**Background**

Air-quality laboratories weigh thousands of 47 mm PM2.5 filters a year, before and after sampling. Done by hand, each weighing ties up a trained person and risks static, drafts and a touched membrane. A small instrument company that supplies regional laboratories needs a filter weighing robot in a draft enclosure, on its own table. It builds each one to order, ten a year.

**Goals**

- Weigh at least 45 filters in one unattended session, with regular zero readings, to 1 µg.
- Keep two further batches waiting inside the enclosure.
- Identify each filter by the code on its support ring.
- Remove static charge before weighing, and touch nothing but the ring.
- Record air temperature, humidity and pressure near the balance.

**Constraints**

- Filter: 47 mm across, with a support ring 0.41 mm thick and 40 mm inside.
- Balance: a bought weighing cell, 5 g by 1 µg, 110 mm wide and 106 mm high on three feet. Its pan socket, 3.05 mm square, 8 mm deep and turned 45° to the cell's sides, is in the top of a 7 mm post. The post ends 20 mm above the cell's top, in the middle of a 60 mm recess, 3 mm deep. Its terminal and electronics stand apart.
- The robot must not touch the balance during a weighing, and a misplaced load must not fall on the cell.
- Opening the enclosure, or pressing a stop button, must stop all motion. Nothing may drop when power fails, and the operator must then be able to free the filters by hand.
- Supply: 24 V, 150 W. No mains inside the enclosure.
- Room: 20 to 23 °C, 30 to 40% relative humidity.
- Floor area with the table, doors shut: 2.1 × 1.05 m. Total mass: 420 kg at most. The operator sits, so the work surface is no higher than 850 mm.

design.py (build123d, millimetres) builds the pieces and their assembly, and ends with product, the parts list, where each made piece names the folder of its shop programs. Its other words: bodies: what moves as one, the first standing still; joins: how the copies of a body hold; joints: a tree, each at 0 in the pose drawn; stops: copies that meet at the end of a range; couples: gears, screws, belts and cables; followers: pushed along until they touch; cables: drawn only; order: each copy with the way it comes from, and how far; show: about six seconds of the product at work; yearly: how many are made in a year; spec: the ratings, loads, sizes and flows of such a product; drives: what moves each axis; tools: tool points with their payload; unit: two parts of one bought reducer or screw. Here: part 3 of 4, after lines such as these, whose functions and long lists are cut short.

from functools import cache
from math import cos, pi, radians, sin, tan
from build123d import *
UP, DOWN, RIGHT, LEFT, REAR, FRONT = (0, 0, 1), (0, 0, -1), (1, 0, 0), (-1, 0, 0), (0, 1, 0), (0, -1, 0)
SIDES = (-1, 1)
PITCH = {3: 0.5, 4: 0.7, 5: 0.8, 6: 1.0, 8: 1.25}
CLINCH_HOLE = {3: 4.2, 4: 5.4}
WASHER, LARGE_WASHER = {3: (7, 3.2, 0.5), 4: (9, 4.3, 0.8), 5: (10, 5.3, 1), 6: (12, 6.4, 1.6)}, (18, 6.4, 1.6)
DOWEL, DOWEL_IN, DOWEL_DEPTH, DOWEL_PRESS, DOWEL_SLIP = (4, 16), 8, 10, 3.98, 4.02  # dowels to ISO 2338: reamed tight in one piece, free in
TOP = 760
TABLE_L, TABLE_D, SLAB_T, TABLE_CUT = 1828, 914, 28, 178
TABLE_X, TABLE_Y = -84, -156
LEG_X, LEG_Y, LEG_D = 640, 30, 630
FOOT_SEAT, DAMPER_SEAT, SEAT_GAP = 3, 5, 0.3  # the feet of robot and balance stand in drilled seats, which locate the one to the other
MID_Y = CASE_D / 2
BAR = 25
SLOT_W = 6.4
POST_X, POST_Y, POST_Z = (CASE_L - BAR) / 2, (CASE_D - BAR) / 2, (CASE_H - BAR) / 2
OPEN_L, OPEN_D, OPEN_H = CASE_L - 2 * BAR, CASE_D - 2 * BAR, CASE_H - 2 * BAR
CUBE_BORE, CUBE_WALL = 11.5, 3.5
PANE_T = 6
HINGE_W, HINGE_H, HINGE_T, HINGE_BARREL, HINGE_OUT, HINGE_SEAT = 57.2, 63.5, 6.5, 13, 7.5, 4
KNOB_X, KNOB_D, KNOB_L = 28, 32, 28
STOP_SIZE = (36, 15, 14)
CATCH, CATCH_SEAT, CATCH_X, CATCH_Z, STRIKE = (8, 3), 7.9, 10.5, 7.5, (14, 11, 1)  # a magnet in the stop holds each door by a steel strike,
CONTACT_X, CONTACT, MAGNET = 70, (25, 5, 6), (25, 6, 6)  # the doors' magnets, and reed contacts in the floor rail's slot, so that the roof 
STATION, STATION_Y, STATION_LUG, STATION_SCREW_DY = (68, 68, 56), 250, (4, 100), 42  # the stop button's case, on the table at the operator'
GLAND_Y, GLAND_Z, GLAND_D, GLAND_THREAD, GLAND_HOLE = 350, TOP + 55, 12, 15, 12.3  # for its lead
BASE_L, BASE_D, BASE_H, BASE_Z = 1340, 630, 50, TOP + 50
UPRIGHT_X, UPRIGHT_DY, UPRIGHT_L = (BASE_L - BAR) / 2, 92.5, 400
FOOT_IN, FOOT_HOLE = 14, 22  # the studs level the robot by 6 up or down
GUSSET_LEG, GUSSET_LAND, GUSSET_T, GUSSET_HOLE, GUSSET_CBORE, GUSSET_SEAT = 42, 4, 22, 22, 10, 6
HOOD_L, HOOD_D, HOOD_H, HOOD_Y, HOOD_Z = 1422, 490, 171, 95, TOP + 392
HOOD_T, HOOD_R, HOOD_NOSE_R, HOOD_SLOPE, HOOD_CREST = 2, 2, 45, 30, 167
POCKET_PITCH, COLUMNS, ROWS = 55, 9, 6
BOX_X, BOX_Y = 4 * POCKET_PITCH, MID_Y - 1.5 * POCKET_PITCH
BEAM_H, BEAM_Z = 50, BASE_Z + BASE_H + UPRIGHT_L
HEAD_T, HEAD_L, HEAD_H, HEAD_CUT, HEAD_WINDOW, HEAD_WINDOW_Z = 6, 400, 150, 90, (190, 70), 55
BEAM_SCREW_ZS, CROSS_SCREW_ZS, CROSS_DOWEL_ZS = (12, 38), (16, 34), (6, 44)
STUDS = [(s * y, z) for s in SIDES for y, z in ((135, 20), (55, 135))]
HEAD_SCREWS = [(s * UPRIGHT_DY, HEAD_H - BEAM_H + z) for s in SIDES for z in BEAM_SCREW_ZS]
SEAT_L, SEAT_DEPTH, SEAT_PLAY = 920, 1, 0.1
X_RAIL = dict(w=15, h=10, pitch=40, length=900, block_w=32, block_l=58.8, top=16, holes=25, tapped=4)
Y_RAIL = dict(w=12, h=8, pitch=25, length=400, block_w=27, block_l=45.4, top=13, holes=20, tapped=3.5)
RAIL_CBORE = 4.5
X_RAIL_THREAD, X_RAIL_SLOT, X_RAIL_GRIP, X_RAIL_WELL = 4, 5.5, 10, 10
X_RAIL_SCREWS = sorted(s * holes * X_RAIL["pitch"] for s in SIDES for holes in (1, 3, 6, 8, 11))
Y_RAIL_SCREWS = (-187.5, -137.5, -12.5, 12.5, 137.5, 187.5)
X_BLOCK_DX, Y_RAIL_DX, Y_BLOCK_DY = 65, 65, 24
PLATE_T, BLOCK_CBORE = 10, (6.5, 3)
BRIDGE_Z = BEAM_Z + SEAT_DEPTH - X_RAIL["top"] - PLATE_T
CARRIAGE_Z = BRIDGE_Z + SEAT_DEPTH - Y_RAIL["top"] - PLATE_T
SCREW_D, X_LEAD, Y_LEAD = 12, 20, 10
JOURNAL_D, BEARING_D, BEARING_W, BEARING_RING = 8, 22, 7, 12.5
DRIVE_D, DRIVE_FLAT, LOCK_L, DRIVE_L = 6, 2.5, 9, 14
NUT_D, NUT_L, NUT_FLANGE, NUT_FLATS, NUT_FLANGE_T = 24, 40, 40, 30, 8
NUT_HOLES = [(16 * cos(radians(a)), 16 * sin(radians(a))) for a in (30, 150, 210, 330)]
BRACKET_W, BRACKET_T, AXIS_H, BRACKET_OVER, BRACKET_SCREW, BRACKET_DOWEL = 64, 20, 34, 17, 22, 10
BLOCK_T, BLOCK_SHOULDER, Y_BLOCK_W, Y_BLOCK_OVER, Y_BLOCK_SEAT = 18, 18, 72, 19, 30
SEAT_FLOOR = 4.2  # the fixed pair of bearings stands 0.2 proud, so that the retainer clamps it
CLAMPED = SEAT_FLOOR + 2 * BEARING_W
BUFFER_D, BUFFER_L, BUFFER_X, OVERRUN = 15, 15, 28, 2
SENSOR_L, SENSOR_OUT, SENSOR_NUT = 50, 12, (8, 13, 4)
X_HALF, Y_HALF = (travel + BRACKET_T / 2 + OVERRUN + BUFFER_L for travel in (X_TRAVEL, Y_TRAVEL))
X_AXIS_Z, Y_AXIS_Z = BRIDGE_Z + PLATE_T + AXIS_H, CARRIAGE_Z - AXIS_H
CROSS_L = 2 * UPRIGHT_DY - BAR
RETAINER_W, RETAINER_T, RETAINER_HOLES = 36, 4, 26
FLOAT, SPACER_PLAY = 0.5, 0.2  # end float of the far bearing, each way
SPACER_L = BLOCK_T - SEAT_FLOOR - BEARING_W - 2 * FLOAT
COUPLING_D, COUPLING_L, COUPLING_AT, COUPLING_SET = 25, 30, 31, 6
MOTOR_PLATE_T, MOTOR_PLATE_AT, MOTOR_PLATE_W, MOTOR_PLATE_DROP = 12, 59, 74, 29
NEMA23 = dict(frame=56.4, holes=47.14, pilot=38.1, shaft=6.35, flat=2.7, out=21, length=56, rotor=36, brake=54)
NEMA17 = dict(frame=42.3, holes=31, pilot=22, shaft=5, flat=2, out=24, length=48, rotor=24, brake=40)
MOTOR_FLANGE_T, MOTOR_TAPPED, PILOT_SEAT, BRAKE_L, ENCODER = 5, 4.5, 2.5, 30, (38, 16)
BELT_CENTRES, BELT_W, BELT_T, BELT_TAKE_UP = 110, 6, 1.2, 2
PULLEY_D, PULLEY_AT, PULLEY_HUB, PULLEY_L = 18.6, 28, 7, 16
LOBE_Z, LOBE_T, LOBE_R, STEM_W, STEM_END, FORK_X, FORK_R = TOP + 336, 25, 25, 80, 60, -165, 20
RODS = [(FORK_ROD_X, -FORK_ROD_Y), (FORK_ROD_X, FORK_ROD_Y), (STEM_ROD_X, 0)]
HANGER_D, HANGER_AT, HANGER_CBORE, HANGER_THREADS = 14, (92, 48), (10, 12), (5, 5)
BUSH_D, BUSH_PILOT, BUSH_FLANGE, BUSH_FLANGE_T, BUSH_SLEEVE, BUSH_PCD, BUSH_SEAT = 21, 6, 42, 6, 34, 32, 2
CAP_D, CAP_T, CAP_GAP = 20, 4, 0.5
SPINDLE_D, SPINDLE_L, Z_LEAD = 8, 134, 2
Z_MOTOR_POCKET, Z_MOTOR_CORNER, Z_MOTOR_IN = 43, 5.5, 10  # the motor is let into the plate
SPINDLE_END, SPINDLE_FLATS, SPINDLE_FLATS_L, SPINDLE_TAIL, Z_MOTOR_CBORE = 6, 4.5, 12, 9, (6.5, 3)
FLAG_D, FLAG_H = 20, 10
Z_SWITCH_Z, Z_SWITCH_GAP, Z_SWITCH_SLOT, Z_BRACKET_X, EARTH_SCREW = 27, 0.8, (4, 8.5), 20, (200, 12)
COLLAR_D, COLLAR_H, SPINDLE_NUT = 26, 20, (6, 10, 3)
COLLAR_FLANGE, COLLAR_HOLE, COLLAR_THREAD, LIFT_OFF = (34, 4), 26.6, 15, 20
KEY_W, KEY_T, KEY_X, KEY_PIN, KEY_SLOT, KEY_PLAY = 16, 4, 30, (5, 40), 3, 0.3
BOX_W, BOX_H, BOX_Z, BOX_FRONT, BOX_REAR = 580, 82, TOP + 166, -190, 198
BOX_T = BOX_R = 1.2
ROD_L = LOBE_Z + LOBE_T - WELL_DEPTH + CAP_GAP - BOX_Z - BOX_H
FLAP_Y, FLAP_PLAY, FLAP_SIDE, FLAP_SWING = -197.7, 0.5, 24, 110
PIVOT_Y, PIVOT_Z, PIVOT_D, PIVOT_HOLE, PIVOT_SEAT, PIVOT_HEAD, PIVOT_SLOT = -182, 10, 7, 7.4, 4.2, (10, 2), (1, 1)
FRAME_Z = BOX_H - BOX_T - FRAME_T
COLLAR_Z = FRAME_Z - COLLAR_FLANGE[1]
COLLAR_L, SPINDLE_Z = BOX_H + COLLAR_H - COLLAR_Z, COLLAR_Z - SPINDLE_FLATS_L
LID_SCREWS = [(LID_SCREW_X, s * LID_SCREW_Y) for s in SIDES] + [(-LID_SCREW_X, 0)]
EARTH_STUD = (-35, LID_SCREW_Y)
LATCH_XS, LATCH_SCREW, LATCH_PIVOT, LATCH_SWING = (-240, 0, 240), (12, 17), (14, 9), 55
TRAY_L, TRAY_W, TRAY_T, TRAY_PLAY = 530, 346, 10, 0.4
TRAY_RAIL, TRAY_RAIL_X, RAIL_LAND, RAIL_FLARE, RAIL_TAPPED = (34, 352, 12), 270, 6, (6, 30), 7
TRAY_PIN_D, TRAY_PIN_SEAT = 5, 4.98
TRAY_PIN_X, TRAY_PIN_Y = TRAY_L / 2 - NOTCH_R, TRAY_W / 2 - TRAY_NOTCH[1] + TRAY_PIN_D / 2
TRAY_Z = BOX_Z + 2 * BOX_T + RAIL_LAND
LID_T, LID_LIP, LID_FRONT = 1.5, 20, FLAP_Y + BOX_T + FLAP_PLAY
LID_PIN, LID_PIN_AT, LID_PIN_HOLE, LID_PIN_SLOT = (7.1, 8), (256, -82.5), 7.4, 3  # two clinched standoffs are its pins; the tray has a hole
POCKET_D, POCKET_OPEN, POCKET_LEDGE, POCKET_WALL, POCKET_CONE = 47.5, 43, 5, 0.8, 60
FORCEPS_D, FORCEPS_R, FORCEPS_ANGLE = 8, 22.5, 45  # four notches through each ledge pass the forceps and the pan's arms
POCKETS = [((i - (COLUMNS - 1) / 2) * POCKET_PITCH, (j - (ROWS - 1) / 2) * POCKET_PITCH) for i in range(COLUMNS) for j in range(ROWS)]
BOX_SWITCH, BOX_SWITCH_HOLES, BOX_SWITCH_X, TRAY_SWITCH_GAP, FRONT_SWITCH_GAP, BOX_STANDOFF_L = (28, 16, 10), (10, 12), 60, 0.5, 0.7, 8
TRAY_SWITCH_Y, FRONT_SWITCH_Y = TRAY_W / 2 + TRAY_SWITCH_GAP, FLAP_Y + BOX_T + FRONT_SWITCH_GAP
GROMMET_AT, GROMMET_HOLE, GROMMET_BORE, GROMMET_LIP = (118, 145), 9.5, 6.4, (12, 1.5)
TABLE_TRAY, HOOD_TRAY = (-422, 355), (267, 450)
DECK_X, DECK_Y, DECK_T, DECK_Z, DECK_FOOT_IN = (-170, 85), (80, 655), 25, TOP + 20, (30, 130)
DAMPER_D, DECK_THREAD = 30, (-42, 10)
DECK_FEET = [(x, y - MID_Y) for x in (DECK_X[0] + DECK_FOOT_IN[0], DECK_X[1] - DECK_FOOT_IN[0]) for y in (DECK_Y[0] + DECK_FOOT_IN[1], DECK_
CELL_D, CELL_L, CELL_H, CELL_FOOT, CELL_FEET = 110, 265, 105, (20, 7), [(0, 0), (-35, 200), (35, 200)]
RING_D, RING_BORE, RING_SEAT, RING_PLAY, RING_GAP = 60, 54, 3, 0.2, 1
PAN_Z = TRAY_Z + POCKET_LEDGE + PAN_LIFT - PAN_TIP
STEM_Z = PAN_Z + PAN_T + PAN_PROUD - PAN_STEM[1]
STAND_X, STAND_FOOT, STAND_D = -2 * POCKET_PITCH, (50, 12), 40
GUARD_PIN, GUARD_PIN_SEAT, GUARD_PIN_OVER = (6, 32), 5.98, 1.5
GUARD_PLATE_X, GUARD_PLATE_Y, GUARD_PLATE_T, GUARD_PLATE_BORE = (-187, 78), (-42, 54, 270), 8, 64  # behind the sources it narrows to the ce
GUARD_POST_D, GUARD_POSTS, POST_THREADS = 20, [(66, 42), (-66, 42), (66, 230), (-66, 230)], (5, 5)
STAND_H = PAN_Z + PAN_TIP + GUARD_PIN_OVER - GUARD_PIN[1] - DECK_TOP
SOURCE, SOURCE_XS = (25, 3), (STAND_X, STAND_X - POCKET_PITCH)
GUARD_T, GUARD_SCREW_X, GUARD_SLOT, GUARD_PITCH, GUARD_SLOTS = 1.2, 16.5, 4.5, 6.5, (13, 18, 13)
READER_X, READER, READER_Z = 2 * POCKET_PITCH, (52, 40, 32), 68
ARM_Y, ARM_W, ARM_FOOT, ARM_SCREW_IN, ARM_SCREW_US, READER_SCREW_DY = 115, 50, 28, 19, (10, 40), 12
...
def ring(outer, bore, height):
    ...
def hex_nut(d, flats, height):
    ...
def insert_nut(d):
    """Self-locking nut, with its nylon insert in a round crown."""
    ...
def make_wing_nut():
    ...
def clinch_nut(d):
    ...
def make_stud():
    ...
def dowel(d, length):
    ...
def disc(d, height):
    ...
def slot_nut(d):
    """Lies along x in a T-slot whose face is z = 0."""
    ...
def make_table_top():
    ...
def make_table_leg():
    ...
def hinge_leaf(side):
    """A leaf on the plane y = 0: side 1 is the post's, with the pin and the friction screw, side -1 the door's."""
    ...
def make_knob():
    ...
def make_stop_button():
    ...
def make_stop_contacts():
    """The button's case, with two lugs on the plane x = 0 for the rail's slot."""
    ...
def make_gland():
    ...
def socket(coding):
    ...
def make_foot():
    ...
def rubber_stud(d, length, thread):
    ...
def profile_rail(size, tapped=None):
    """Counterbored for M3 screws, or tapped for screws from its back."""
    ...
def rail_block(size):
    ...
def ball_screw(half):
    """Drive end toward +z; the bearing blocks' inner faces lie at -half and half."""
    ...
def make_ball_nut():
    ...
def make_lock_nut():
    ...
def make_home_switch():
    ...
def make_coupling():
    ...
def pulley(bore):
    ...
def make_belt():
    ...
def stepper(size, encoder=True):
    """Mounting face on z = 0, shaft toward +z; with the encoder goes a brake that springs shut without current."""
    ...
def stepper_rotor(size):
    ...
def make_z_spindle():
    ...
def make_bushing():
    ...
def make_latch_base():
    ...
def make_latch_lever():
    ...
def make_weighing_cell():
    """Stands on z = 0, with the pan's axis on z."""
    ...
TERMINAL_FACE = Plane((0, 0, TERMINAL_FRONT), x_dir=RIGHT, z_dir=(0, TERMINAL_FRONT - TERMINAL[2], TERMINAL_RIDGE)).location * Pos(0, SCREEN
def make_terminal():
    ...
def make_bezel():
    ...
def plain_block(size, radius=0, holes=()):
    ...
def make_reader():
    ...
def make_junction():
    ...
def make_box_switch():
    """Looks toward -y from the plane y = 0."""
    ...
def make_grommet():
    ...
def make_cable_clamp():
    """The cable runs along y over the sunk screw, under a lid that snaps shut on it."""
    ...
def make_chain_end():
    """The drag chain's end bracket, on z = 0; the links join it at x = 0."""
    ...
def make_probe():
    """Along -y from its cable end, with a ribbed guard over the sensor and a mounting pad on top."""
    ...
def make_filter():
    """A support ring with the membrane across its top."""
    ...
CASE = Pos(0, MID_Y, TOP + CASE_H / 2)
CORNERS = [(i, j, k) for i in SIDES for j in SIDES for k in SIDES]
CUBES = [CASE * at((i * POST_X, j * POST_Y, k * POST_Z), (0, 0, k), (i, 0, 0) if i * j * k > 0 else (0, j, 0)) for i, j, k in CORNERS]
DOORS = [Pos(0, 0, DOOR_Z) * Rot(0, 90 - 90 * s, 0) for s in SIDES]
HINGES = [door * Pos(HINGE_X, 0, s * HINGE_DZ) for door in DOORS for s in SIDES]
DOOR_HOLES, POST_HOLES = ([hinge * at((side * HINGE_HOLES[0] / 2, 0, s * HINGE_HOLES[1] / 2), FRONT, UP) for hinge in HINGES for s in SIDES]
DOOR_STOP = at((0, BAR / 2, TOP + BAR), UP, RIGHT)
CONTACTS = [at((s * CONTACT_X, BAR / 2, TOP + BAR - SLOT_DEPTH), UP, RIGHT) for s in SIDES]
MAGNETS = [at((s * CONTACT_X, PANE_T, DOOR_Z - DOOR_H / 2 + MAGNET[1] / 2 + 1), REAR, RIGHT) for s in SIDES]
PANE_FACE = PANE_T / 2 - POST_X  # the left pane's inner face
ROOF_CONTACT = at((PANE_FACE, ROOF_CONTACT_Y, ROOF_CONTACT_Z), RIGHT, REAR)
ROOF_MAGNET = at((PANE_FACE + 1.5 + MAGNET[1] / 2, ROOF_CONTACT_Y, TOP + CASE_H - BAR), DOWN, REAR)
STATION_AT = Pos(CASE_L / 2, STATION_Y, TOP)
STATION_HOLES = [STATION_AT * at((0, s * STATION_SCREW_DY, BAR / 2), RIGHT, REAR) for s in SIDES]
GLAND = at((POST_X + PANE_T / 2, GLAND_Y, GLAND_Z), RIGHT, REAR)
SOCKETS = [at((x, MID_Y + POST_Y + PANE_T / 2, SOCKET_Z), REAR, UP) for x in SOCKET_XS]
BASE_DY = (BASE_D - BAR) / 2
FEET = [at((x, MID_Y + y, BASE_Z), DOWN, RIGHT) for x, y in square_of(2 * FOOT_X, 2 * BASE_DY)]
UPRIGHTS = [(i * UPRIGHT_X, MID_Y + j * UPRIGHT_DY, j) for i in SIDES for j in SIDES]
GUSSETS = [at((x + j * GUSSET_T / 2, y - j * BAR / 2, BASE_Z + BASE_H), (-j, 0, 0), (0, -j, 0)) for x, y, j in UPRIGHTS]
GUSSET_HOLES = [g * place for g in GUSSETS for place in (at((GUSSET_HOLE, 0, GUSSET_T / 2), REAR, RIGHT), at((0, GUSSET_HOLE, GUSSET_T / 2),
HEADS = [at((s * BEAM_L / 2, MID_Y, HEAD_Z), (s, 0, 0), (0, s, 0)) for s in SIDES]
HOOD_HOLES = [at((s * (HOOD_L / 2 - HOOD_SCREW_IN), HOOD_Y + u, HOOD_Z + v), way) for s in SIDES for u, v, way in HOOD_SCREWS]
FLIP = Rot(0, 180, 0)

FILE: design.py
# Each screw's own frame: z toward its motor, y away from the nut bracket's base
X_AXIS, Y_AXIS = at((0, MID_Y, X_AXIS_Z), RIGHT, REAR), at((BOX_X, MID_Y, Y_AXIS_Z), FRONT, LEFT)
X_FIXED, X_FREE = X_AXIS * Pos(0, 0, X_HALF), X_AXIS * FLIP * Pos(0, 0, X_HALF)
Y_FIXED, Y_FREE = Y_AXIS * Pos(0, 0, Y_HALF), Y_AXIS * FLIP * Pos(0, 0, Y_HALF)
BRACKETS = [X_AXIS * Pos(0, 0, BOX_X), Y_AXIS * Pos(0, 0, MID_Y - BOX_Y)]
BEARINGS = [end * Pos(0, 0, SEAT_FLOOR + z) for fixed, free in ((X_FIXED, X_FREE), (Y_FIXED, Y_FREE)) for end, z in ((fixed, 0), (fixed, BEARING_W), (free, FLOAT))]
X_MOTOR, Y_MOTOR = X_FIXED * Pos(0, 0, MOTOR_PLATE_AT + MOTOR_PLATE_T) * FLIP, Y_FIXED * Pos(-BELT_CENTRES, 0, CLAMPED)
COVERS = [end * Pos(0, 0, z) for end, z in ((X_FIXED, CLAMPED), (X_FREE, BLOCK_T), (Y_FREE, BLOCK_T), (Y_FIXED, CLAMPED))]
PULLEYS = [Y_FIXED * Pos(x, 0, PULLEY_AT) for x in (0, -BELT_CENTRES)]
BRIDGE, CARRIAGE, LOBES, BOX = Pos(BOX_X, MID_Y, BRIDGE_Z), Pos(BOX_X, BOX_Y, CARRIAGE_Z), Pos(BOX_X, BOX_Y, LOBE_Z), Pos(BOX_X, BOX_Y, BOX_Z)
X_RAILS = [at((0, MID_Y + s * UPRIGHT_DY, BEAM_Z + SEAT_DEPTH), DOWN, RIGHT) for s in SIDES]
Y_RAILS = [BRIDGE * at((s * Y_RAIL_DX, 0, SEAT_DEPTH), DOWN, REAR) for s in SIDES]
SENSORS = [end * Pos(BUFFER_X, 0, -SENSOR_OUT) for end in (X_FIXED, Y_FIXED)]
LATCHES = [BOX * Pos(x, BOX_FRONT, BOX_H) for x in LATCH_XS]
PIVOTS = [BOX * at((s * BOX_W / 2, PIVOT_Y, PIVOT_Z), (s, 0, 0)) for s in SIDES]
TRAYS = [Pos(BOX_X, BOX_Y, TRAY_Z), Pos(*TABLE_TRAY, TOP) * Rot(0, 0, 90), Pos(*HOOD_TRAY, HOOD_Z + HOOD_H) * Rot(0, 0, 90)]
ZERO_POCKET, WEIGHED = 4, [2 * ROWS + 1, 8 * ROWS + 5]
LOADED = [k for k in range(2 * ROWS) if k != ZERO_POCKET]
FILTERS = [TRAYS[n] * Pos(*POCKETS[k], POCKET_LEDGE) for n, pockets in enumerate((WEIGHED + LOADED, range(2 * ROWS, 8 * ROWS, ROWS), range(2, 4 * ROWS, ROWS))) for k in pockets]
DECK = Pos(0, MID_Y, DECK_Z)
PAN_AXIS, GUARD_AT = Pos(0, MID_Y) * Rot(0, 0, FORCEPS_ANGLE), DECK * Pos(0, 0, DECK_T + STAND_H)
MAST_AT = BRIDGE * Pos(MAST_X, MAST_Y, PLATE_T)
TROUGH_AT, SHELF_AT = Pos(0, BEAM_REAR, BEAM_Z), MAST_AT * Pos(0, 0, MAST_H)
Y_TROUGH_AT, Y_CHAIN_END = Pos(BOX_X, MID_Y, Y_TROUGH_TOP), at((Y_CHAIN_X, Y_CHAIN_Y, 0), UP, REAR)
CHAIN_SCREWS = [TROUGH_AT * Pos(x, y, SHEET_T) for x, y in TROUGH_NUTS] + [SHELF_AT * Pos(x, y) for x, y in SHELF_NUTS] + [place * Pos(x, y) for place in (Y_TROUGH_AT, CARRIAGE) for x, y in Y_CHAIN_NUTS]
BOARD_AT = at((BOARD_X, BEAM_REAR, BOARD_Z), REAR, LEFT)
CLIP_AT = DECK * Pos(CLIP_X, CLIP_Y, DECK_T)
PROBE_AT = CLIP_AT * at((PROBE_X - CLIP_X, -PROBE_PAD, PROBE_UP), REAR, UP)
Z_BRACKET_AT = LOBES * at((Z_BRACKET_X, 0, LOBE_T), UP, FRONT)

TIE_MOUNTS = {
    "Rear beam-1": [Pos(x, MID_Y + UPRIGHT_DY, BEAM_Z + BEAM_H) for x in (467, 589)],
    "Upright-4": [at((UPRIGHT_X + x, BEAM_REAR, TOP + z), REAR, RIGHT) for x, z in ((6, 450), (0, 340), (6, 260), (6, 170))],
    "Table top-1": [Pos(x, y, TOP) for x, y in ((696, 390), (696, 120), (420, 34), (180, 34))],
    "Bridge-1": [BRIDGE * at((92, y, 0), DOWN, RIGHT) for y in (-110, 10, 130)] + [BRIDGE * Pos(x, 192, PLATE_T) for x in (0, -70)],
    "Carriage-1": [CARRIAGE * at((-Y_RAIL_DX, Y_BLOCK_DY, 0), DOWN, RIGHT)],
    "Lobed plate-1": [LOBES * Pos(x, 32, LOBE_T) for x in (0, 70)],
    "Box frame-1": [BOX * at((GROMMET_AT[0], y, FRAME_Z), DOWN, RIGHT) for y in (-168, 0, 168)],
    "Board plate-1": [BOARD_AT * Pos(PLUGS["X brake"][0], BOARD_CLAMP[1]) * FLIP],
    "Left pane-1": [at((PANE_FACE, 33, TOP + z), RIGHT, REAR) for z in (120, 320, 520)],
}
UPRIGHT_CLAMPS = [at((UPRIGHT_X, MID_Y + s * CROSS_L / 2, UPRIGHT_CLAMP_Z), (0, -s, 0), RIGHT) for s in SIDES]
CLAMPS = [*[at((x, MID_Y - CROSS_L / 2, X_AXIS_Z), REAR, UP) for x in BEAM_CLAMP_XS], *UPRIGHT_CLAMPS, BOARD_AT * Pos(*BOARD_CLAMP) * FLIP, *[LOBES * edge.location for edge in LOBE_CLAMPS]]
TERMINAL_PLACE = Pos(*TERMINAL_AT, TOP)


def below(x, y, z):
    return at((x, y, z), DOWN)


if __name__ == "__main__":
    long_rail, short_rail, post, cube, door, gusset, upright = make_long_rail(), make_short_rail(), make_post(), make_corner_cube(), make_door(), make_gusset(), make_upright()
    post_leaf, door_leaf, knob, foot, strike, leg = hinge_leaf(1), hinge_leaf(-1), make_knob(), make_foot(), plain_block(STRIKE, 1), make_table_leg()
    base_bar, side_bar, head_plate, chain_end, stud = make_base_bar(), make_side_bar(), make_head_plate(), make_chain_end(), make_stud()
    x_rail, x_block, y_rail, y_block = profile_rail(X_RAIL, X_RAIL_THREAD), rail_block(X_RAIL), profile_rail(Y_RAIL), rail_block(Y_RAIL)
    x_bearing_block, y_bearing_block, bracket, ball_nut, lock_nut = make_x_bearing_block(), make_y_bearing_block(), make_nut_bracket(), make_ball_nut(), make_lock_nut()
    buffer, home_switch, hanger, bushing, rod, cap = rubber_stud(BUFFER_D, BUFFER_L, 4), make_home_switch(), make_hanger(), make_bushing(), make_guide_rod(), make_rod_cap()
    latch_base, latch_lever, tray_rail, pivot, air_filter = make_latch_base(), make_latch_lever(), make_tray_rail(), make_pivot_screw(), make_filter()
    damper = rubber_stud(DAMPER_D, DECK_Z - TOP + DAMPER_SEAT, 6)
    retainer, spacer, contact, magnet, tie_mount = make_retainer(), make_bearing_spacer(), plain_block(CONTACT), plain_block(MAGNET), plain_block(TIE_MOUNT, 1)
    box_switch, clamp, junction_block, source_guard, trough_post, guard_post = make_box_switch(), make_cable_clamp(), make_junction(), make_source_guard(), make_trough_post(), make_guard_post()
    assembly = Compound(children=[
        Pos(TABLE_X, TABLE_Y, TOP) * make_table_top(),  # Table top-1
        *[Pos(TABLE_X + s * LEG_X + k * SLAB_T / 2, LEG_Y) * leg for s in SIDES for k in SIDES],  # Table leg
        *[CASE * at((0, j * POST_Y, k * POST_Z), RIGHT, UP) * long_rail for j in SIDES for k in SIDES],  # Long rail
        *[CASE * at((i * POST_X, 0, k * POST_Z), REAR, UP) * short_rail for i in SIDES for k in SIDES],  # Short rail
        *[CASE * Pos(i * POST_X, j * POST_Y) * post for i in SIDES for j in SIDES],  # Post
        *[place * cube for place in CUBES],  # Corner cube
        *[CASE * at((i * (OPEN_L / 2 + CUBE_WALL), j * POST_Y, k * POST_Z), (i, 0, 0)) * button_screw(6, 16) for i, j, k in CORNERS],  # Long rail screw
        *[CASE * at((i * POST_X, j * (OPEN_D / 2 + CUBE_WALL), k * POST_Z), (0, j, 0)) * button_screw(6, 16) for i, j, k in CORNERS],  # Short rail screw
        *[CASE * at((i * POST_X, j * POST_Y, k * (OPEN_H / 2 + CUBE_WALL)), (0, 0, k)) * button_screw(6, 16) for i, j, k in CORNERS],  # Post screw
        CASE * Pos(0, 0, POST_Z - SLOT_W / 2) * make_top_pane(),  # Top pane-1
        CASE * at((0, POST_Y + PANE_T / 2, 0), FRONT, RIGHT) * make_rear_pane(),  # Rear pane-1
        CASE * at((-POST_X - PANE_T / 2, 0, 0), RIGHT, REAR) * make_left_pane(),  # Left pane-1
        CASE * at((POST_X - PANE_T / 2, 0, 0), RIGHT, REAR) * make_right_pane(),  # Right pane-1
        *[place * at((0, PANE_T, 0), FRONT, RIGHT) * door for place in DOORS],  # Door
        *[place * post_leaf for place in HINGES],  # Hinge post leaf
        *[place * door_leaf for place in HINGES],  # Hinge door leaf
        *[place * Pos(0, 0, HINGE_SEAT) * cap_screw(5, 10) for place in POST_HOLES],  # Hinge post screw
        *[place * slot_nut(5) for place in POST_HOLES],  # Hinge slot nut
        *[place * Pos(0, 0, HINGE_SEAT) * cap_screw(5, 18) for place in DOOR_HOLES],  # Hinge door screw
        *[place * below(0, 0, -PANE_T) * ring(*WASHER[5]) for place in DOOR_HOLES],  # Hinge washer
        *[place * below(0, 0, -PANE_T - WASHER[5][2]) * insert_nut(5) for place in DOOR_HOLES],  # Hinge nut
        *[place * at((KNOB_X, 0, 0), FRONT) * knob for place in DOORS],  # Knob
        *[place * at((KNOB_X, PANE_T, 0), REAR) * ring(*WASHER[6]) for place in DOORS],  # Knob washer
        *[place * at((KNOB_X, PANE_T + WASHER[6][2], 0), REAR) * button_screw(6, 16) for place in DOORS],  # Knob screw
        DOOR_STOP * make_door_stop(),  # Door stop-1
        DOOR_STOP * Pos(0, 0, STOP_SIZE[2]) * button_screw(5, 20),  # Door stop screw-1
        *[DOOR_STOP * at((s * CATCH_X, STOP_FACE, CATCH_Z), REAR) * disc(*CATCH) for s in SIDES],  # Catch magnet
        *[at((s * CATCH_X, PANE_T, TOP + BAR + CATCH_Z), REAR, RIGHT) * strike for s in SIDES],  # Door strike
        DOOR_STOP * slot_nut(5),  # Rail slot nut-1
        *[place * contact for place in CONTACTS],  # Door contact
        *[place * magnet for place in MAGNETS],  # Door magnet
        ROOF_CONTACT * contact,  # Roof contact-1
        ROOF_MAGNET * magnet,  # Roof magnet-1
        STATION_AT * Pos(STATION[0] / 2, 0, STATION[2]) * make_stop_button(),  # Stop button-1
        STATION_AT * make_stop_contacts(),  # Stop contacts-1
        *[place * slot_nut(5) for place in STATION_HOLES],  # Stop slot nut
        *[place * Pos(0, 0, STATION_LUG[0]) * cap_screw(5, 10) for place in STATION_HOLES],  # Stop case screw
        GLAND * make_gland(),  # Gland-1
        GLAND * Pos(0, 0, -PANE_T) * FLIP * hex_nut(GLAND_D, 18, 6),  # Gland nut-1
        SOCKETS[0] * socket("B"),  # Reader socket-1
        SOCKETS[1] * socket("A"),  # Balance socket-1
        SOCKETS[2] * socket("D"),  # Data socket-1
        SOCKETS[3] * socket("L"),  # Supply socket-1
        *[place * Pos(0, 0, -PANE_T) * FLIP * hex_nut(16, 24, 8) for place in SOCKETS],  # Socket nut
        *[at((0, MID_Y + s * BASE_DY, BASE_Z + BASE_H / 2), RIGHT, REAR) * base_bar for s in SIDES],  # Base bar
        *[at((s * UPRIGHT_X, MID_Y, BASE_Z + BASE_H / 2), FRONT, RIGHT) * side_bar for s in SIDES],  # Side bar
        *[at((i * UPRIGHT_X, MID_Y + j * BASE_D / 2, BASE_Z + (BASE_H + k * BAR) / 2), (0, j, 0)) * button_screw(6, 35) for i, j, k in CORNERS],  # Base screw
        *[place * slot_nut(6) for place in FEET],  # Foot slot nut
        *[place * hex_nut(6, 10, 5.2) for place in FEET],  # Foot nut
        *[place * Pos(0, 0, BASE_Z - TOP) * FLIP * foot for place in FEET],  # Foot
        *[Pos(x, y, BEAM_Z - UPRIGHT_L / 2) * Rot(0, 0, 90 + 90 * j) * upright for x, y, j in UPRIGHTS],  # Upright
        *[below(x, y, BASE_Z) * ring(*LARGE_WASHER) for x, y, j in UPRIGHTS],  # Upright washer
        *[below(x, y, BASE_Z - LARGE_WASHER[2]) * cap_screw(6, 65) for x, y, j in UPRIGHTS],  # Upright screw
        *[place * gusset for place in GUSSETS],  # Gusset
        *[place * slot_nut(5) for place in GUSSET_HOLES],  # Gusset slot nut
        *[place * Pos(0, 0, GUSSET_SEAT) * cap_screw(5, 12) for place in GUSSET_HOLES],  # Gusset screw
        Pos(0, MID_Y - UPRIGHT_DY, BEAM_Z) * make_front_beam(),  # Front beam-1
        Pos(0, MID_Y + UPRIGHT_DY, BEAM_Z) * make_rear_beam(),  # Rear beam-1
        *[Pos(x, y, BEAM_Z + BEAM_H) * cap_screw(6, 60) for x, y, j in UPRIGHTS],  # Beam screw
        *[at((x, MID_Y + s * (UPRIGHT_DY + BAR / 2), BEAM_Z + z), (0, s, 0)) * cap_screw(5, 35) for s in SIDES for x in CROSS_XS for z in CROSS_SCREW_ZS],  # Cross screw
        *[at((x, MID_Y + s * (CROSS_L / 2 - DOWEL_IN), BEAM_Z + z), (0, s, 0)) * dowel(*DOWEL) for s in SIDES for x in CROSS_XS for z in CROSS_DOWEL_ZS],  # Cross dowel
        *[place * head_plate for place in HEADS],  # Head plate
        *[place * Pos(y, z, HEAD_T) * sunk_screw(5, 16) for place in HEADS for y, z in HEAD_SCREWS],  # Head screw
        at((-HOOD_L / 2, HOOD_Y, HOOD_Z), RIGHT, REAR) * make_left_hood_end(),  # Left hood end-1
        at((HOOD_L / 2, HOOD_Y, HOOD_Z), LEFT, FRONT) * make_right_hood_end(),  # Right hood end-1
        *[place * below(y, z, HEAD_T + HOOD_T) * stud for place in HEADS for y, z in STUDS],  # Hood stud
        *[place * below(y, z, 0) * hex_nut(4, 7, 3.2) for place in HEADS for y, z in STUDS],  # Hood nut
        *[place * Pos(0, 0, -2 * HOOD_T) * FLIP * clinch_nut(4) for place in HOOD_HOLES],  # Hood clinch nut
        Pos(0, HOOD_Y, HOOD_Z) * make_hood_cover(),  # Hood cover-1
        *[place * button_screw(4, 8) for place in HOOD_HOLES],  # Hood screw
        *[place * x_rail for place in X_RAILS],  # X rail
        *[place * Pos(BOX_X + s * X_BLOCK_DX, 0) * x_block for place in X_RAILS for s in SIDES],  # X block
        *[place * below(x, 0, -X_RAIL_GRIP) * cap_screw(X_RAIL_THREAD, 16) for place in X_RAILS for x in X_RAIL_SCREWS],  # X rail screw
        X_AXIS * ball_screw(X_HALF),  # X ball screw-1
        BRACKETS[0] * Pos(0, 0, BRACKET_T / 2) * ball_nut,  # X ball nut-1
        Y_AXIS * ball_screw(Y_HALF),  # Y ball screw-1
        BRACKETS[1] * Pos(0, 0, BRACKET_T / 2) * ball_nut,  # Y ball nut-1
        *[place * bracket for place in BRACKETS],  # Nut bracket
        *[place * Pos(x, y, BRACKET_T / 2 + NUT_FLANGE_T) * cap_screw(4, 16) for place in BRACKETS for x, y in NUT_HOLES],  # Ball nut screw
        *[place * at((s * BRACKET_SCREW, -AXIS_H - PLATE_T, 0), FRONT) * cap_screw(5, 20) for place in BRACKETS for s in SIDES],  # Bracket screw
        *[place * at((s * BRACKET_DOWEL, DOWEL_IN - AXIS_H, 0), FRONT) * dowel(*DOWEL) for place in BRACKETS for s in SIDES],  # Bracket dowel
        *[place * x_bearing_block for place in (X_FIXED, X_FREE)],  # X bearing block
        *[place * y_bearing_block for place in (Y_FIXED, Y_FREE)],  # Y bearing block
        *[place * ring(BEARING_RING, JOURNAL_D, BEARING_W) for place in BEARINGS],  # Bearing inner ring
        *[place * ring(BEARING_D, BEARING_RING + 0.2, BEARING_W) for place in BEARINGS],  # Bearing outer ring
        *[place * Pos(0, 0, CLAMPED) * lock_nut for place in (X_FIXED, Y_FIXED)],  # Lock nut
        *[place * Pos(0, 0, BLOCK_T - SPACER_L) * spacer for place in (X_FREE, Y_FREE)],  # Bearing spacer
        *[place * retainer for place in COVERS[:3]],  # Retainer
        COVERS[3] * make_y_motor_plate(),  # Y motor plate-1
        *[COVERS[k] * Pos(x, y, RETAINER_T) * cap_screw(3, 10) for k in (0, 1, 3, 2) for x, y in square_of(RETAINER_HOLES)],  # Retainer screw
        *[place * below(-BUFFER_X, 0, 0) * buffer for place in (X_FIXED, X_FREE, Y_FIXED, Y_FREE)],  # Buffer
        *[place * home_switch for place in SENSORS],  # Home switch
        *[place * Pos(0, 0, SENSOR_OUT + BLOCK_T) * Rot(0, 0, 90) * hex_nut(*SENSOR_NUT) for place in SENSORS],  # Home switch nut
        X_FIXED * Pos(0, 0, COUPLING_AT) * make_coupling(),  # Coupling-1
        *[X_FIXED * at((0, flat + 8, COUPLING_AT + z), REAR) * set_screw(4, 8) for flat, z in ((DRIVE_FLAT, COUPLING_SET), (NEMA23["flat"], COUPLING_L - COUPLING_SET))],  # Coupling screw
        X_FIXED * Pos(0, 0, MOTOR_PLATE_AT) * make_x_motor_plate(),  # X motor plate-1
        X_MOTOR * stepper(NEMA23),  # X motor-1
        X_MOTOR * stepper_rotor(NEMA23),  # X rotor-1
        *[X_MOTOR * below(x, y, -MOTOR_FLANGE_T) * cap_screw(4, 16) for x, y in square_of(NEMA23["holes"])],  # X motor screw
        BRIDGE * make_bridge(),  # Bridge-1
        *[BRIDGE * below(x, y, BLOCK_CBORE[1]) * cap_screw(3, 10) for x, y in X_BLOCK_SCREWS],  # X block screw
        *[place * y_rail for place in Y_RAILS],  # Y rail
        *[place * Pos(BOX_Y - MID_Y + s * Y_BLOCK_DY, 0) * y_block for place in Y_RAILS for s in SIDES],  # Y block
        *[place * Pos(y, 0, Y_RAIL["h"] - RAIL_CBORE) * cap_screw(3, 10) for place in Y_RAILS for y in Y_RAIL_SCREWS],  # Y rail screw
        *[BRIDGE * Pos(x, y, PLATE_T) * cap_screw(5, 18) for x, y in Y_BEARING_SCREWS],  # Y bearing screw
        Y_MOTOR * stepper(NEMA17),  # Y motor-1
        Y_MOTOR * stepper_rotor(NEMA17),  # Y rotor-1
        *[Y_MOTOR * Pos(x, y, RETAINER_T) * ring(*WASHER[3]) for x, y in square_of(NEMA17["holes"])],  # Y motor washer
        *[Y_MOTOR * Pos(x, y, RETAINER_T + WASHER[3][2]) * cap_screw(3, 8) for x, y in square_of(NEMA17["holes"])],  # Y motor screw
        PULLEYS[0] * pulley(DRIVE_D),  # Screw pulley-1
        PULLEYS[1] * pulley(NEMA17["shaft"]),  # Motor pulley-1
        *[place * at((0, flat + 5, PULLEY_HUB / 2), REAR) * set_screw(3, 5) for place, flat in zip(PULLEYS, (DRIVE_FLAT, NEMA17["flat"]))],  # Pulley screw
        PULLEYS[0] * Pos(0, 0, (PULLEY_HUB + PULLEY_L - BELT_W) / 2) * make_belt(),  # Belt-1
        CARRIAGE * make_carriage(),  # Carriage-1
        *[CARRIAGE * below(x, y, BLOCK_CBORE[1]) * cap_screw(3, 10) for x, y in Y_BLOCK_SCREWS],  # Y block screw
        *[LOBES * Pos(x, y, LOBE_T) * hanger for x, y in HANGERS],  # Hanger
        *[CARRIAGE * Pos(x, y, PLATE_T) * cap_screw(5, 20) for x, y in HANGERS],  # Hanger top screw
        *[LOBES * below(x, y, HANGER_CBORE[1]) * cap_screw(5, 22) for x, y in HANGERS],  # Hanger foot screw
        LOBES * make_lobed_plate(),  # Lobed plate-1
        *[LOBES * Pos(x, y) * bushing for x, y in RODS],  # Ball bushing
        *[LOBES * below(x + i, y + j, -BUSH_SEAT) * cap_screw(4, 10) for x, y in RODS for i, j in BUSH_SCREWS],  # Bushing screw
        LOBES * Pos(0, 0, Z_MOTOR_IN) * stepper(NEMA17, encoder=False),  # Z motor-1
        BOX * Pos(0, 0, SPINDLE_Z) * make_z_spindle(),  # Z spindle-1
        BOX * Pos(0, 0, SPINDLE_Z + SPINDLE_L) * make_z_flag(),  # Z flag-1
        *[LOBES * Pos(x, y, LOBE_T - Z_MOTOR_CBORE[1]) * cap_screw(3, 16) for x, y in square_of(NEMA17["holes"])],  # Z motor screw
        Z_BRACKET_AT * make_z_switch_bracket(),  # Z switch bracket-1
        *[LOBES * Pos(x, y, LOBE_T + SHEET_T) * button_screw(4, 8) for x, y in Z_BRACKET_SCREWS],  # Z bracket screw
        LOBES * at((FLAG_D / 2 + Z_SWITCH_GAP, 0, LOBE_T + Z_SWITCH_Z), RIGHT, REAR) * home_switch,  # Z switch-1
        *[LOBES * at((Z_BRACKET_X + x, 0, LOBE_T + Z_SWITCH_Z), RIGHT, REAR) * hex_nut(*SENSOR_NUT) for x in (-SENSOR_NUT[2], SHEET_T)],  # Z switch nut
        LOBES * below(*EARTH_SCREW, 0) * button_screw(4, 8),  # Earth screw-1
        BOX * Pos(0, 0, COLLAR_Z) * make_collar(),  # Collar-1
        BOX * Pos(0, 0, BOX_H + COLLAR_H) * hex_nut(*SPINDLE_NUT),  # Spindle nut-1
        BOX * Pos(0, 0, COLLAR_Z - KEY_T) * make_key_arm(),  # Key arm-1
        BOX * below(0, 0, COLLAR_Z - KEY_T) * hex_nut(6, 10, 5.2),  # Key nut-1
        BOX * below(KEY_X, 0, BOX_H - BOX_T) * dowel(*KEY_PIN),  # Key pin-1
        *[BOX * Pos(x, y, BOX_H) * rod for x, y in RODS],  # Guide rod
        *[BOX * below(x, y, FRAME_Z) * cap_screw(6, 20) for x, y in RODS],  # Rod screw
        *[BOX * Pos(x, y, BOX_H + ROD_L) * cap for x, y in RODS],  # Rod cap
        *[BOX * Pos(x, y, BOX_H + ROD_L + CAP_T) * sunk_screw(4, 12) for x, y in RODS],  # Cap screw
        BOX * make_box_shell(),  # Box shell-1
        BOX * Pos(0, 0, FRAME_Z) * make_box_frame(),  # Box frame-1
        *[BOX * Pos(x, y, BOX_H) * button_screw(3, 6) for x, y in LID_SCREWS],  # Lid screw
        BOX * below(*EARTH_STUD, FRAME_Z) * cap_screw(5, 25),  # Earth stud-1
        BOX * Pos(*EARTH_STUD, BOX_H) * hex_nut(5, 8, 4.7),  # Earth nut-1
        BOX * Pos(*EARTH_STUD, BOX_H + 4.7) * Rot(0, 0, 45) * make_wing_nut(),  # Wing nut-1
        BOX * make_box_floor(),  # Box floor-1
        *[BOX * Rot(0, 0, 90 - 90 * s) * Pos(TRAY_RAIL_X, 0, 2 * BOX_T) * tray_rail for s in SIDES],  # Tray rail
        *[BOX * Pos(s * TRAY_PIN_X, TRAY_PIN_Y, 2 * BOX_T) * dowel(TRAY_PIN_D, 12) for s in SIDES],  # Tray pin
        *[BOX * below(x, y, 0) * button_screw(3, 8) for x, y in FLOOR_SCREWS],  # Floor screw
        *[BOX * Pos(x, y) * ring(CLINCH_HOLE[3], 3, BOX_STANDOFF_L) for x, y in TRAY_SWITCH_SCREWS],  # Switch standoff
        BOX * Pos(BOX_SWITCH_X, TRAY_SWITCH_Y, BOX_STANDOFF_L) * box_switch,  # Tray switch-1
        BOX * Pos(BOX_SWITCH_X, FRONT_SWITCH_Y, FRAME_Z - BOX_SWITCH[2]) * box_switch,  # Front switch-1
        *[BOX * Pos(x, y, BOX_STANDOFF_L + BOX_SWITCH[2]) * cap_screw(3, 16) for x, y in TRAY_SWITCH_SCREWS],  # Tray switch screw
        *[BOX * below(x, y, FRAME_Z - BOX_SWITCH[2]) * cap_screw(3, 16) for x, y in FRONT_SWITCH_SCREWS],  # Front switch screw
        BOX * Pos(*GROMMET_AT, BOX_H) * make_grommet(),  # Grommet-1
        BOX * at((0, FLAP_Y, 0), REAR, LEFT) * make_box_front(),  # Box front-1
        *[place * Pos(0, 0, -BOX_T) * FLIP * insert_nut(4) for place in PIVOTS],  # Pivot nut
        *[place * pivot for place in PIVOTS],  # Pivot screw
        *[place * latch_base for place in LATCHES],  # Latch base
        *[place * latch_lever for place in LATCHES],  # Latch lever
        *[BOX * Pos(x, y, BOX_H + BOX_T) * button_screw(3, 8) for x, y in LATCH_SCREWS],  # Latch screw
        *[place * make_tray() for place in TRAYS],  # Tray
        TRAYS[0] * Pos(0, LID_FRONT, TRAY_T) * make_tray_lid(),  # Tray lid-1
        *[TRAYS[0] * below(x, y, TRAY_T + LID_T) * ring(LID_PIN[0], 4, LID_PIN[1]) for x, y in LID_PINS],  # Lid pin
        *[place * air_filter for place in FILTERS],  # Filter
        DECK * make_balance_plate(),  # Balance plate-1
        *[DECK * below(x, y, 0) * damper for x, y in DECK_FEET],  # Damper foot

        DECK * Pos(0, 0, DECK_T - CELL_SEAT) * make_weighing_cell(),  # Weighing cell-1
        PAN_AXIS * Pos(0, 0, PAN_Z) * make_pan(),  # Pan-1
        PAN_AXIS * Pos(0, 0, STEM_Z) * make_pan_stem(),  # Pan stem-1
        DECK * Pos(0, 0, DECK_T + CELL_H - RING_SEAT) * make_shield_ring(),  # Shield ring-1
        DECK * Pos(STAND_X, 0, DECK_T) * make_source_stand(),  # Source stand-1
        *[DECK * Pos(x, y, DECK_T) * guard_post for x, y in GUARD_POSTS],  # Guard post
        *[DECK * below(x, y, 0) * cap_screw(5, 35) for x, y in GUARD_LEGS],  # Stand screw
        GUARD_AT * make_guard_plate(),  # Guard plate-1
        *[GUARD_AT * Pos(x, y) * dowel(*GUARD_PIN) for x, y in GUARD_PINS],  # Guard pin
        *[GUARD_AT * Pos(*place) * sunk_screw(5, 16) for place in GUARD_PLATE_SCREWS],  # Guard plate screw
        *[GUARD_AT * Pos(x, 0, GUARD_PLATE_T - SOURCE[1]) * disc(*SOURCE) for x in SOURCE_XS],  # Static source
        *[GUARD_AT * Pos(x, 0, GUARD_PLATE_T) * source_guard for x in SOURCE_XS],  # Source guard
        *[GUARD_AT * Pos(x, y, GUARD_PLATE_T + GUARD_T) * button_screw(3, 6) for x, y in SOURCE_SCREWS],  # Guard screw
        DECK * at((ARM_X, ARM_Y, DECK_T), LEFT, FRONT) * make_reader_arm(),  # Reader arm-1
        *[DECK * Pos(x, y, DECK_T + STOUT_T) * cap_screw(4, 12) for x, y in ARM_SCREWS],  # Arm screw
        DECK * Pos(READER_X, 0, DECK_T + READER_Z) * make_reader(),  # Code reader-1
        *[DECK * at((ARM_X - STOUT_T, s * READER_SCREW_DY, DECK_T + READER_Z + READER[2] / 2), LEFT) * button_screw(4, 10) for s in SIDES],  # Reader screw
        TERMINAL_PLACE * make_terminal(),  # Terminal-1
        TERMINAL_PLACE * TERMINAL_FACE * make_bezel(),  # Terminal bezel-1
        TERMINAL_PLACE * TERMINAL_FACE * Pos(0, 0, -2) * plain_block((*SCREEN, 2.5)),  # Terminal screen-1
        Pos(UNIT_AT[0], UNIT_AT[1] + UNIT[1] / 2, TOP) * plain_block(UNIT, 3),  # Balance electronics-1
        TROUGH_AT * make_cable_trough(),  # Cable trough-1
        *[TROUGH_AT * at((x, SHEET_T, TROUGH_SCREW_Z), REAR) * button_screw(4, 10) for x in TROUGH_SCREW_XS],  # Trough screw
        MAST_AT * make_cable_mast(),  # Cable mast-1
        *[BRIDGE * Pos(x, y, PLATE_T + SHEET_T) * cap_screw(4, 10) for x, y in MAST_SCREWS],  # Mast screw
        SHELF_AT * Pos(JUNCTION_X, SHELF_Y) * junction_block,  # Junction block-1
        LOBES * Pos(LOBE_JUNCTION_X, 0, LOBE_T) * junction_block,  # Junction block-2
        *[LOBES * below(x, y, JUNCTION_CBORE[1]) * cap_screw(4, 20) for x, y in LOBE_JUNCTION_SCREWS],  # Lobe junction screw
        *[SHELF_AT * below(x, y, -SHEET_T) * button_screw(4, 8) for x, y in JUNCTION_SCREWS],  # Junction screw
        TROUGH_AT * Pos(CHAIN_X, CHAIN_Y, SHEET_T) * chain_end,  # Chain fixed end-1
        SHELF_AT * Pos(-MAST_W / 2, SHELF_Y) * chain_end,  # Chain moving end-1
        Y_TROUGH_AT * at((Y_TROUGH_X, 0, -SHEET_T), UP, FRONT) * make_y_trough(),  # Y trough-1
        *[Y_TROUGH_AT * Pos(x, y) * trough_post for x, y in TROUGH_POSTS],  # Trough post
        *[BRIDGE * Pos(x, y, PLATE_T) * cap_screw(5, 20) for x, y in TROUGH_POSTS],  # Trough post screw
        *[Y_TROUGH_AT * below(x, y, -SHEET_T) * cap_screw(5, 12) for x, y in TROUGH_POSTS],  # Y trough screw
        CARRIAGE * Pos(0, 0, -SHEET_T) * make_chain_arm(),  # Chain arm-1
        *[CARRIAGE * below(x, y, -SHEET_T) * button_screw(4, 10) for x, y in CHAIN_ARM_SCREWS],  # Chain arm screw
        Y_TROUGH_AT * Y_CHAIN_END * chain_end,  # Y chain fixed end-1
        CARRIAGE * Y_CHAIN_END * chain_end,  # Y chain moving end-1
        *[place * below(0, 0, -SHEET_T) * clinch_nut(3) for place in CHAIN_SCREWS],  # Chain clinch nut
        *[place * Pos(0, 0, CHAIN_FLOOR) * button_screw(3, 6) for place in CHAIN_SCREWS],  # Chain screw
        BOARD_AT * make_board_plate(),  # Board plate-1
        *[BOARD_AT * Pos(s * BOARD_PLATE_SCREWS[0] / 2, BOARD_PLATE_SCREWS[1], SHEET_T) * button_screw(4, 10) for s in SIDES],  # Board plate screw
        *[BOARD_AT * Pos(x, y) * ring(CLINCH_HOLE[3], 3, STANDOFF_L) for x, y in BOARD_HOLES],  # Standoff
        BOARD_AT * Pos(0, 0, STANDOFF_L) * make_motion_board(),  # Motion board-1
        *[BOARD_AT * Pos(x, y, STANDOFF_L + BOARD[2]) * button_screw(3, 6) for x, y in BOARD_HOLES],  # Board screw
        CLIP_AT * make_probe_bracket(),  # Probe bracket-1
        *[CLIP_AT * Pos(x, y, STOUT_T) * button_screw(4, 10) for x, y in CLIP["holes"]],  # Probe bracket screw
        PROBE_AT * make_probe(),  # Climate probe-1
        *[CLIP_AT * at((x, STOUT_T, z), REAR) * button_screw(4, 10) for x, z in CLIP["leg_holes"]],  # Probe screw
        *[place * tie_mount for places in TIE_MOUNTS.values() for place in places],  # Tie mount
        *[place * clamp for place in CLAMPS],  # Cable clamp
        *[place * Pos(0, 0, CLAMP_SEAT) * button_screw(4, 8) for place in CLAMPS],  # Clamp screw
        *[place * Rot(0, 0, 90) * slot_nut(4) for place in UPRIGHT_CLAMPS],  # Clamp slot nut
        BOARD_AT * Pos(*BOARD_CLAMP, SHEET_T) * clinch_nut(4),  # Clamp clinch nut-1
    ])


# ---------------------------------------------------------------- product

def copies(name, last, first=1):
    return [f"{name}-{k}" for k in range(first, last + 1)]


def some(name, *numbers):
    return [f"{name}-{k}" for k in numbers]


def put(what, way=UP, travel=60):
    return {"put": [what] if isinstance(what, str) else what, "from": way, "travel": travel}


def group(name, *steps):
    return {"group": name, "steps": list(steps)}


def made(material, finish, *names):
    return {name: {"folder": name.lower().replace(" ", "_"), "material": material, "finish": finish} for name in names}


def standard(size, *names, finish="stainless steel"):
    return {name: {"bought": size, "finish": finish} for name in names}


def unit(what, material, finish, grams=None, threads=()):
    return {"bought": what, "material": material, "finish": finish, **({"grams": grams} if grams else {}), **({"threads": list(threads)} if threads else {})}


def thread(d, start, end, male=False, pitch=None):
    return {"male": male, "d": d, "pitch": pitch or PITCH[d], "from": start, "to": end}


def block_threads(size):
    return [thread(3, (x, y, size["top"]), (x, y, size["top"] - size["tapped"])) for x, y in square_of(size["holes"])]


def journal_thread(half):
    return [thread(JOURNAL_D, (0, 0, half + CLAMPED - 1), (0, 0, half + CLAMPED + LOCK_L), True, 1)]


def spot(place, x=0, y=0, z=0):
    return [round(v, 2) for v in (place * Pos(x, y, z)).position]


AL, SHEET, PROFILE, INOX = "aluminium 6061-T6", "aluminium 5052-H32", "aluminium 6063-T6", "stainless steel 304"
ANODISED, PLATED, BRUSHED, WHITE, BLACK, GRANITE = "aluminium", "nickel", "stainless steel", "white paint", "black plastic", "#a8957a paint"
X_STEPPER = "stepper motor NEMA 23, 1.0 N m, 24 V 1.4 A, with power-off brake 1 N m, 24 V 0.17 A, and 1000-line encoder"
Y_STEPPER = "stepper motor NEMA 17, 0.4 N m, 24 V 1.2 A, with power-off brake 0.4 N m, 24 V 0.17 A, and 1000-line encoder"
Z_ACTUATOR = f"non-captive stepper linear actuator NEMA 17, 0.5 N m, 24 V 1.4 A, lead screw Tr{SPINDLE_D} x {Z_LEAD} with M6 ends, the lower with two flats, 500 N"
X_SET, Y_SET = f"ball screw {SCREW_D} x {X_LEAD} with flanged nut, ends machined", f"ball screw {SCREW_D} x {Y_LEAD} with flanged nut, ends machined"
X_GUIDE, Y_GUIDE = "linear guide MGN15H, 900 long, rail tapped M4 for screws from its back, two blocks", "linear guide MGN12H, 400 long, two blocks"
HINGE, LATCH = "adjustable torque hinge 57 x 63.5, up to 4 N m, set to 0.3 N m", "spring toggle latch, stainless"
STOP_BUTTON = "latching stop button 22 mm in its case, two opening contacts, 24 V 3 A"
DRAG_CHAIN, Y_DRAG_CHAIN = (f"drag chain {CHAIN[1]} x {CHAIN[0]}, bend radius {CHAIN_R}, {length} long, with end brackets and strain relief" for length in (CHAIN_L, Y_CHAIN_L))
DISPLAY = "microbalance terminal, 12 V"
MOTOR_THREADS = [thread(3, (x, y, 0), (x, y, -MOTOR_TAPPED)) for x, y in square_of(NEMA17["holes"])]
SENSOR_THREAD = [thread(8, (0, 0, 0), (0, 0, SENSOR_L - 5), True, 1)]
SOCKET_THREAD = [thread(16, (0, 0, 0), (0, 0, -PANE_T - 12), True, 1.5)]
PULLEY_THREAD = [thread(3, (0, 8, PULLEY_HUB / 2), (0, 3, PULLEY_HUB / 2))]

PIECES = {
    **made(PROFILE, ANODISED, "Long rail", "Short rail", "Post", "Base bar", "Side bar", "Upright"),
    **made(AL, ANODISED, "Corner cube", "Gusset", "Front beam", "Rear beam", "Head plate", "X bearing block", "Y bearing block", "X motor plate", "Nut bracket", "Bearing spacer", "Retainer", "Y motor plate", "Bridge", "Box frame"),
    **made(AL, "black anodised aluminium", "Carriage", "Hanger", "Trough post"),
    **made(AL, PLATED, "Lobed plate", "Tray", "Tray rail", "Balance plate", "Source stand", "Guard post", "Guard plate"),
    **made(SHEET, PLATED, "Tray lid"),
    **made("acrylic", "clear", "Top pane", "Rear pane", "Left pane", "Right pane", "Door"),
    **made("acetal (POM)", "#e8e4c4 plastic", "Door stop"),
    **made(SHEET, WHITE, "Hood cover", "Left hood end", "Right hood end"),
    **made(SHEET, "aluminium", "Cable trough", "Cable mast", "Probe bracket", "Board plate", "Reader arm", "Z switch bracket", "Y trough", "Chain arm", "Key arm"),
    **made(INOX, BRUSHED, "Box shell", "Box floor", "Box front", "Source guard"),
    **made("stainless steel 303", BRUSHED, "Rod cap", "Pivot screw"),
    "Collar": {**made("brass C360", PLATED, "Collar")["Collar"], "threads": [thread(SPINDLE_END, (0, 0, COLLAR_L), (0, 0, COLLAR_L - COLLAR_THREAD))]},
    "Z flag": {**made("stainless steel 303", BRUSHED, "Z flag")["Z flag"], "threads": [thread(SPINDLE_END, (0, 0, FLAG_H), (0, 0, 0))]},
    **made("hardened shaft steel", "steel", "Guide rod"),
    **made("brass C260", "gold", "Pan"),
    **made("brass C360", "gold", "Pan stem", "Shield ring"),
    **made("FR4", "green plastic", "Motion board"),
    **standard("ISO7380 M6x16", "Long rail screw", "Short rail screw", "Post screw", "Knob screw", finish="blackened steel"),
    **standard("ISO4762 M5x10", "Hinge post screw", "Stop case screw", finish="blackened steel"),
    **standard("ISO4762 M5x18", "Hinge door screw", finish="blackened steel"),
    **standard("ISO7380 M4x8", "Hood screw", finish=WHITE),
    **standard("ISO7380 M3x6", "Lid screw", "Board screw", "Guard screw", "Chain screw"),
    **standard("ISO7380 M3x8", "Floor screw", "Latch screw"),
    **standard("ISO7380 M4x8", "Junction screw", "Z bracket screw", "Earth screw", "Clamp screw"),
    **standard("ISO7380 M4x10", "Trough screw", "Board plate screw", "Reader screw", "Probe bracket screw", "Probe screw", "Chain arm screw"),
    **standard("ISO7380 M5x20", "Door stop screw"),
    **standard("ISO7380 M6x35", "Base screw"),
    **standard("ISO4762 M3x8", "Y motor screw"),
    **standard("ISO4762 M3x10", "Retainer screw", "X block screw", "Y block screw", "Y rail screw"),
    **standard("ISO4762 M3x16", "Z motor screw", "Tray switch screw", "Front switch screw"),
    **standard("ISO4762 M4x10", "Bushing screw", "Mast screw"),
    **standard("ISO4762 M4x12", "Arm screw"),
    **standard("ISO4762 M4x16", "Ball nut screw", "X motor screw", "X rail screw"),
    **standard("ISO4762 M4x20", "Lobe junction screw"),
    **standard("ISO4762 M5x12", "Gusset screw", "Y trough screw"),
    **standard("ISO4762 M5x18", "Y bearing screw"),
    **standard("ISO4762 M5x20", "Bracket screw", "Hanger top screw", "Trough post screw"),
    **standard("ISO4762 M5x22", "Hanger foot screw"),
    **standard("ISO4762 M5x25", "Earth stud"),
    **standard("ISO4762 M5x35", "Cross screw", "Stand screw"),
    **standard("ISO4762 M6x20", "Rod screw"),
    **standard("ISO4762 M6x60", "Beam screw"),
    **standard("ISO4762 M6x65", "Upright screw"),
    **standard("ISO10642 M4x12", "Cap screw"),
    **standard("ISO10642 M5x16", "Head screw", "Guard plate screw"),
    **standard("ISO4026 M3x5", "Pulley screw"),
    **standard("ISO4026 M4x8", "Coupling screw"),
    **standard("ISO4032 M4", "Hood nut"),
    **standard("ISO4032 M5", "Earth nut"),
    **standard("DIN315 M5", "Wing nut"),
    **standard("ISO7040 M5", "Hinge nut"),
    **standard("ISO4032 M6", "Foot nut", "Key nut"),
    **standard("ISO4035 M6", "Spindle nut"),
    **standard("ISO4035 M8x1", "Home switch nut", "Z switch nut"),
    **standard("ISO4035 M12x1.5", "Gland nut"),
    **standard("ISO4035 M16x1.5", "Socket nut"),
    **standard("ISO7089 M3", "Y motor washer"),
    **standard("ISO7089 M5", "Hinge washer"),
    **standard("ISO7089 M6", "Knob washer"),
    **standard("ISO10511 M4", "Pivot nut"),
    **standard("ISO2338 5x12", "Tray pin"),
    **standard("ISO2338 5x40", "Key pin"),
    **standard("ISO2338 6x32", "Guard pin"),
    **standard("ISO2338 4x16", "Cross dowel", "Bracket dowel"),
    **standard("MAGNET 8x3", "Catch magnet", finish="nickel"),
    **standard("CLINCH M3", "Chain clinch nut"),
    **standard("CLINCH M4", "Hood clinch nut", "Clamp clinch nut"),
    **standard("STUD M4x16", "Hood stud", finish=WHITE),
    "Switch standoff": unit("STANDOFF M3x8", "stainless steel 420", "stainless steel"),  # the hardened kind, which clinches into stainless sheet
    **standard("STANDOFF M3x10", "Standoff"),
    **standard("STANDOFF M4x8", "Lid pin"),
    **standard("BEARING 608", "Bearing inner ring", "Bearing outer ring", finish="steel"),
    **{name: unit(f"T-slot nut M{d} for slot 6", "steel", "zinc steel", threads=[thread(d, (0, 0, -0.5), (0, 0, -6.2))]) for name, d in (("Hinge slot nut", 5), ("Rail slot nut", 5), ("Stop slot nut", 5), ("Gusset slot nut", 5), ("Foot slot nut", 6), ("Clamp slot nut", 4))},
    "Table top": unit("granite balance table top 1828 x 914 x 28, cut and drilled to order", "granite", GRANITE, 124000),
    "Table leg": unit("granite balance table leg slab 732 x 630 x 28", "granite", GRANITE, 35000),
    "Hinge post leaf": unit(HINGE, "acetal (POM)", BLACK),
    "Hinge door leaf": unit(HINGE, "acetal (POM)", BLACK),
    "Knob": unit("mushroom knob 32, M6", "bakelite", BLACK, threads=[thread(6, (0, 0, 0), (0, 0, 14))]),
    "Upright washer": unit("large washer ISO 7093, M6", "stainless steel", BRUSHED),
    **{name: unit("self-adhesive reed contact, two channels, 15 mm gap, 24 V 0.5 A", "ABS", "light grey plastic") for name in ("Door contact", "Roof contact")},
    **{name: unit("self-adhesive magnet for a reed contact", "ABS", "light grey plastic", 4) for name in ("Door magnet", "Roof magnet")},
    "Door strike": unit("self-adhesive steel strike for a magnetic catch, 14 x 11 x 1", "steel", "nickel"),
    "Tie mount": unit("self-adhesive cable tie mount 13 x 13", "PA6", "white plastic"),
    "Cable clamp": unit("flat cable clamp 15 x 3 with snap lid, for an M4 screw", "PA6", BLACK),
    "Grommet": unit("cable grommet, bore 6.4, for a 9.5 hole", "rubber", "light grey rubber"),
    "Stop button": unit(STOP_BUTTON, "PA6", "red plastic", threads=[thread(22, (0, 0, 0), (0, 0, -12), True, 1.5)]),
    "Stop contacts": unit(STOP_BUTTON, "PC", "yellow plastic", 140, [thread(22, (STATION[0] / 2, 0, STATION[2]), (STATION[0] / 2, 0, STATION[2] - 14), pitch=1.5)]),
    "Gland": unit("cable gland M12 x 1.5, long thread", "PA6", "light grey plastic", threads=[thread(GLAND_D, (0, 0, 0), (0, 0, -GLAND_THREAD), True, 1.5)]),
    "Reader socket": unit("M12 panel socket, B-coded, 5 ways, M16 x 1.5, 60 V 4 A", "brass", "nickel", 25, SOCKET_THREAD),
    "Balance socket": unit("M12 panel socket, A-coded, 8 ways, M16 x 1.5, 30 V 2 A", "brass", "nickel", 25, SOCKET_THREAD),
    "Data socket": unit("M12 panel socket, D-coded, 4 ways, M16 x 1.5, 60 V 4 A", "brass", "nickel", 25, SOCKET_THREAD),
    "Supply socket": unit("M12 panel socket, L-coded, 5 ways, M16 x 1.5, 63 V 16 A", "brass", "nickel", 25, SOCKET_THREAD),
    "Foot": unit("levelling foot 32, M6", "stainless steel", BRUSHED, threads=[thread(6, (0, 0, 15), (0, 0, BASE_Z - TOP + FOOT_IN), True)]),
    "Damper foot": unit("rubber buffer foot 30 x 25, M6", "rubber", "black rubber", threads=[thread(6, (0, 0, 0), (0, 0, -12), True)]),
    "Buffer": unit("polyurethane buffer 15 x 15, 90 Shore A, M4", "TPU", "black rubber", threads=[thread(4, (0, 0, 0), (0, 0, -8), True)]),
    "X rail": unit(X_GUIDE, "stainless steel", "steel", 950, [thread(X_RAIL_THREAD, (x, 0, 0), (x, 0, X_RAIL["h"])) for x in X_RAIL_SCREWS]),
    "X block": unit(X_GUIDE, "stainless steel", "steel", 92, block_threads(X_RAIL)),
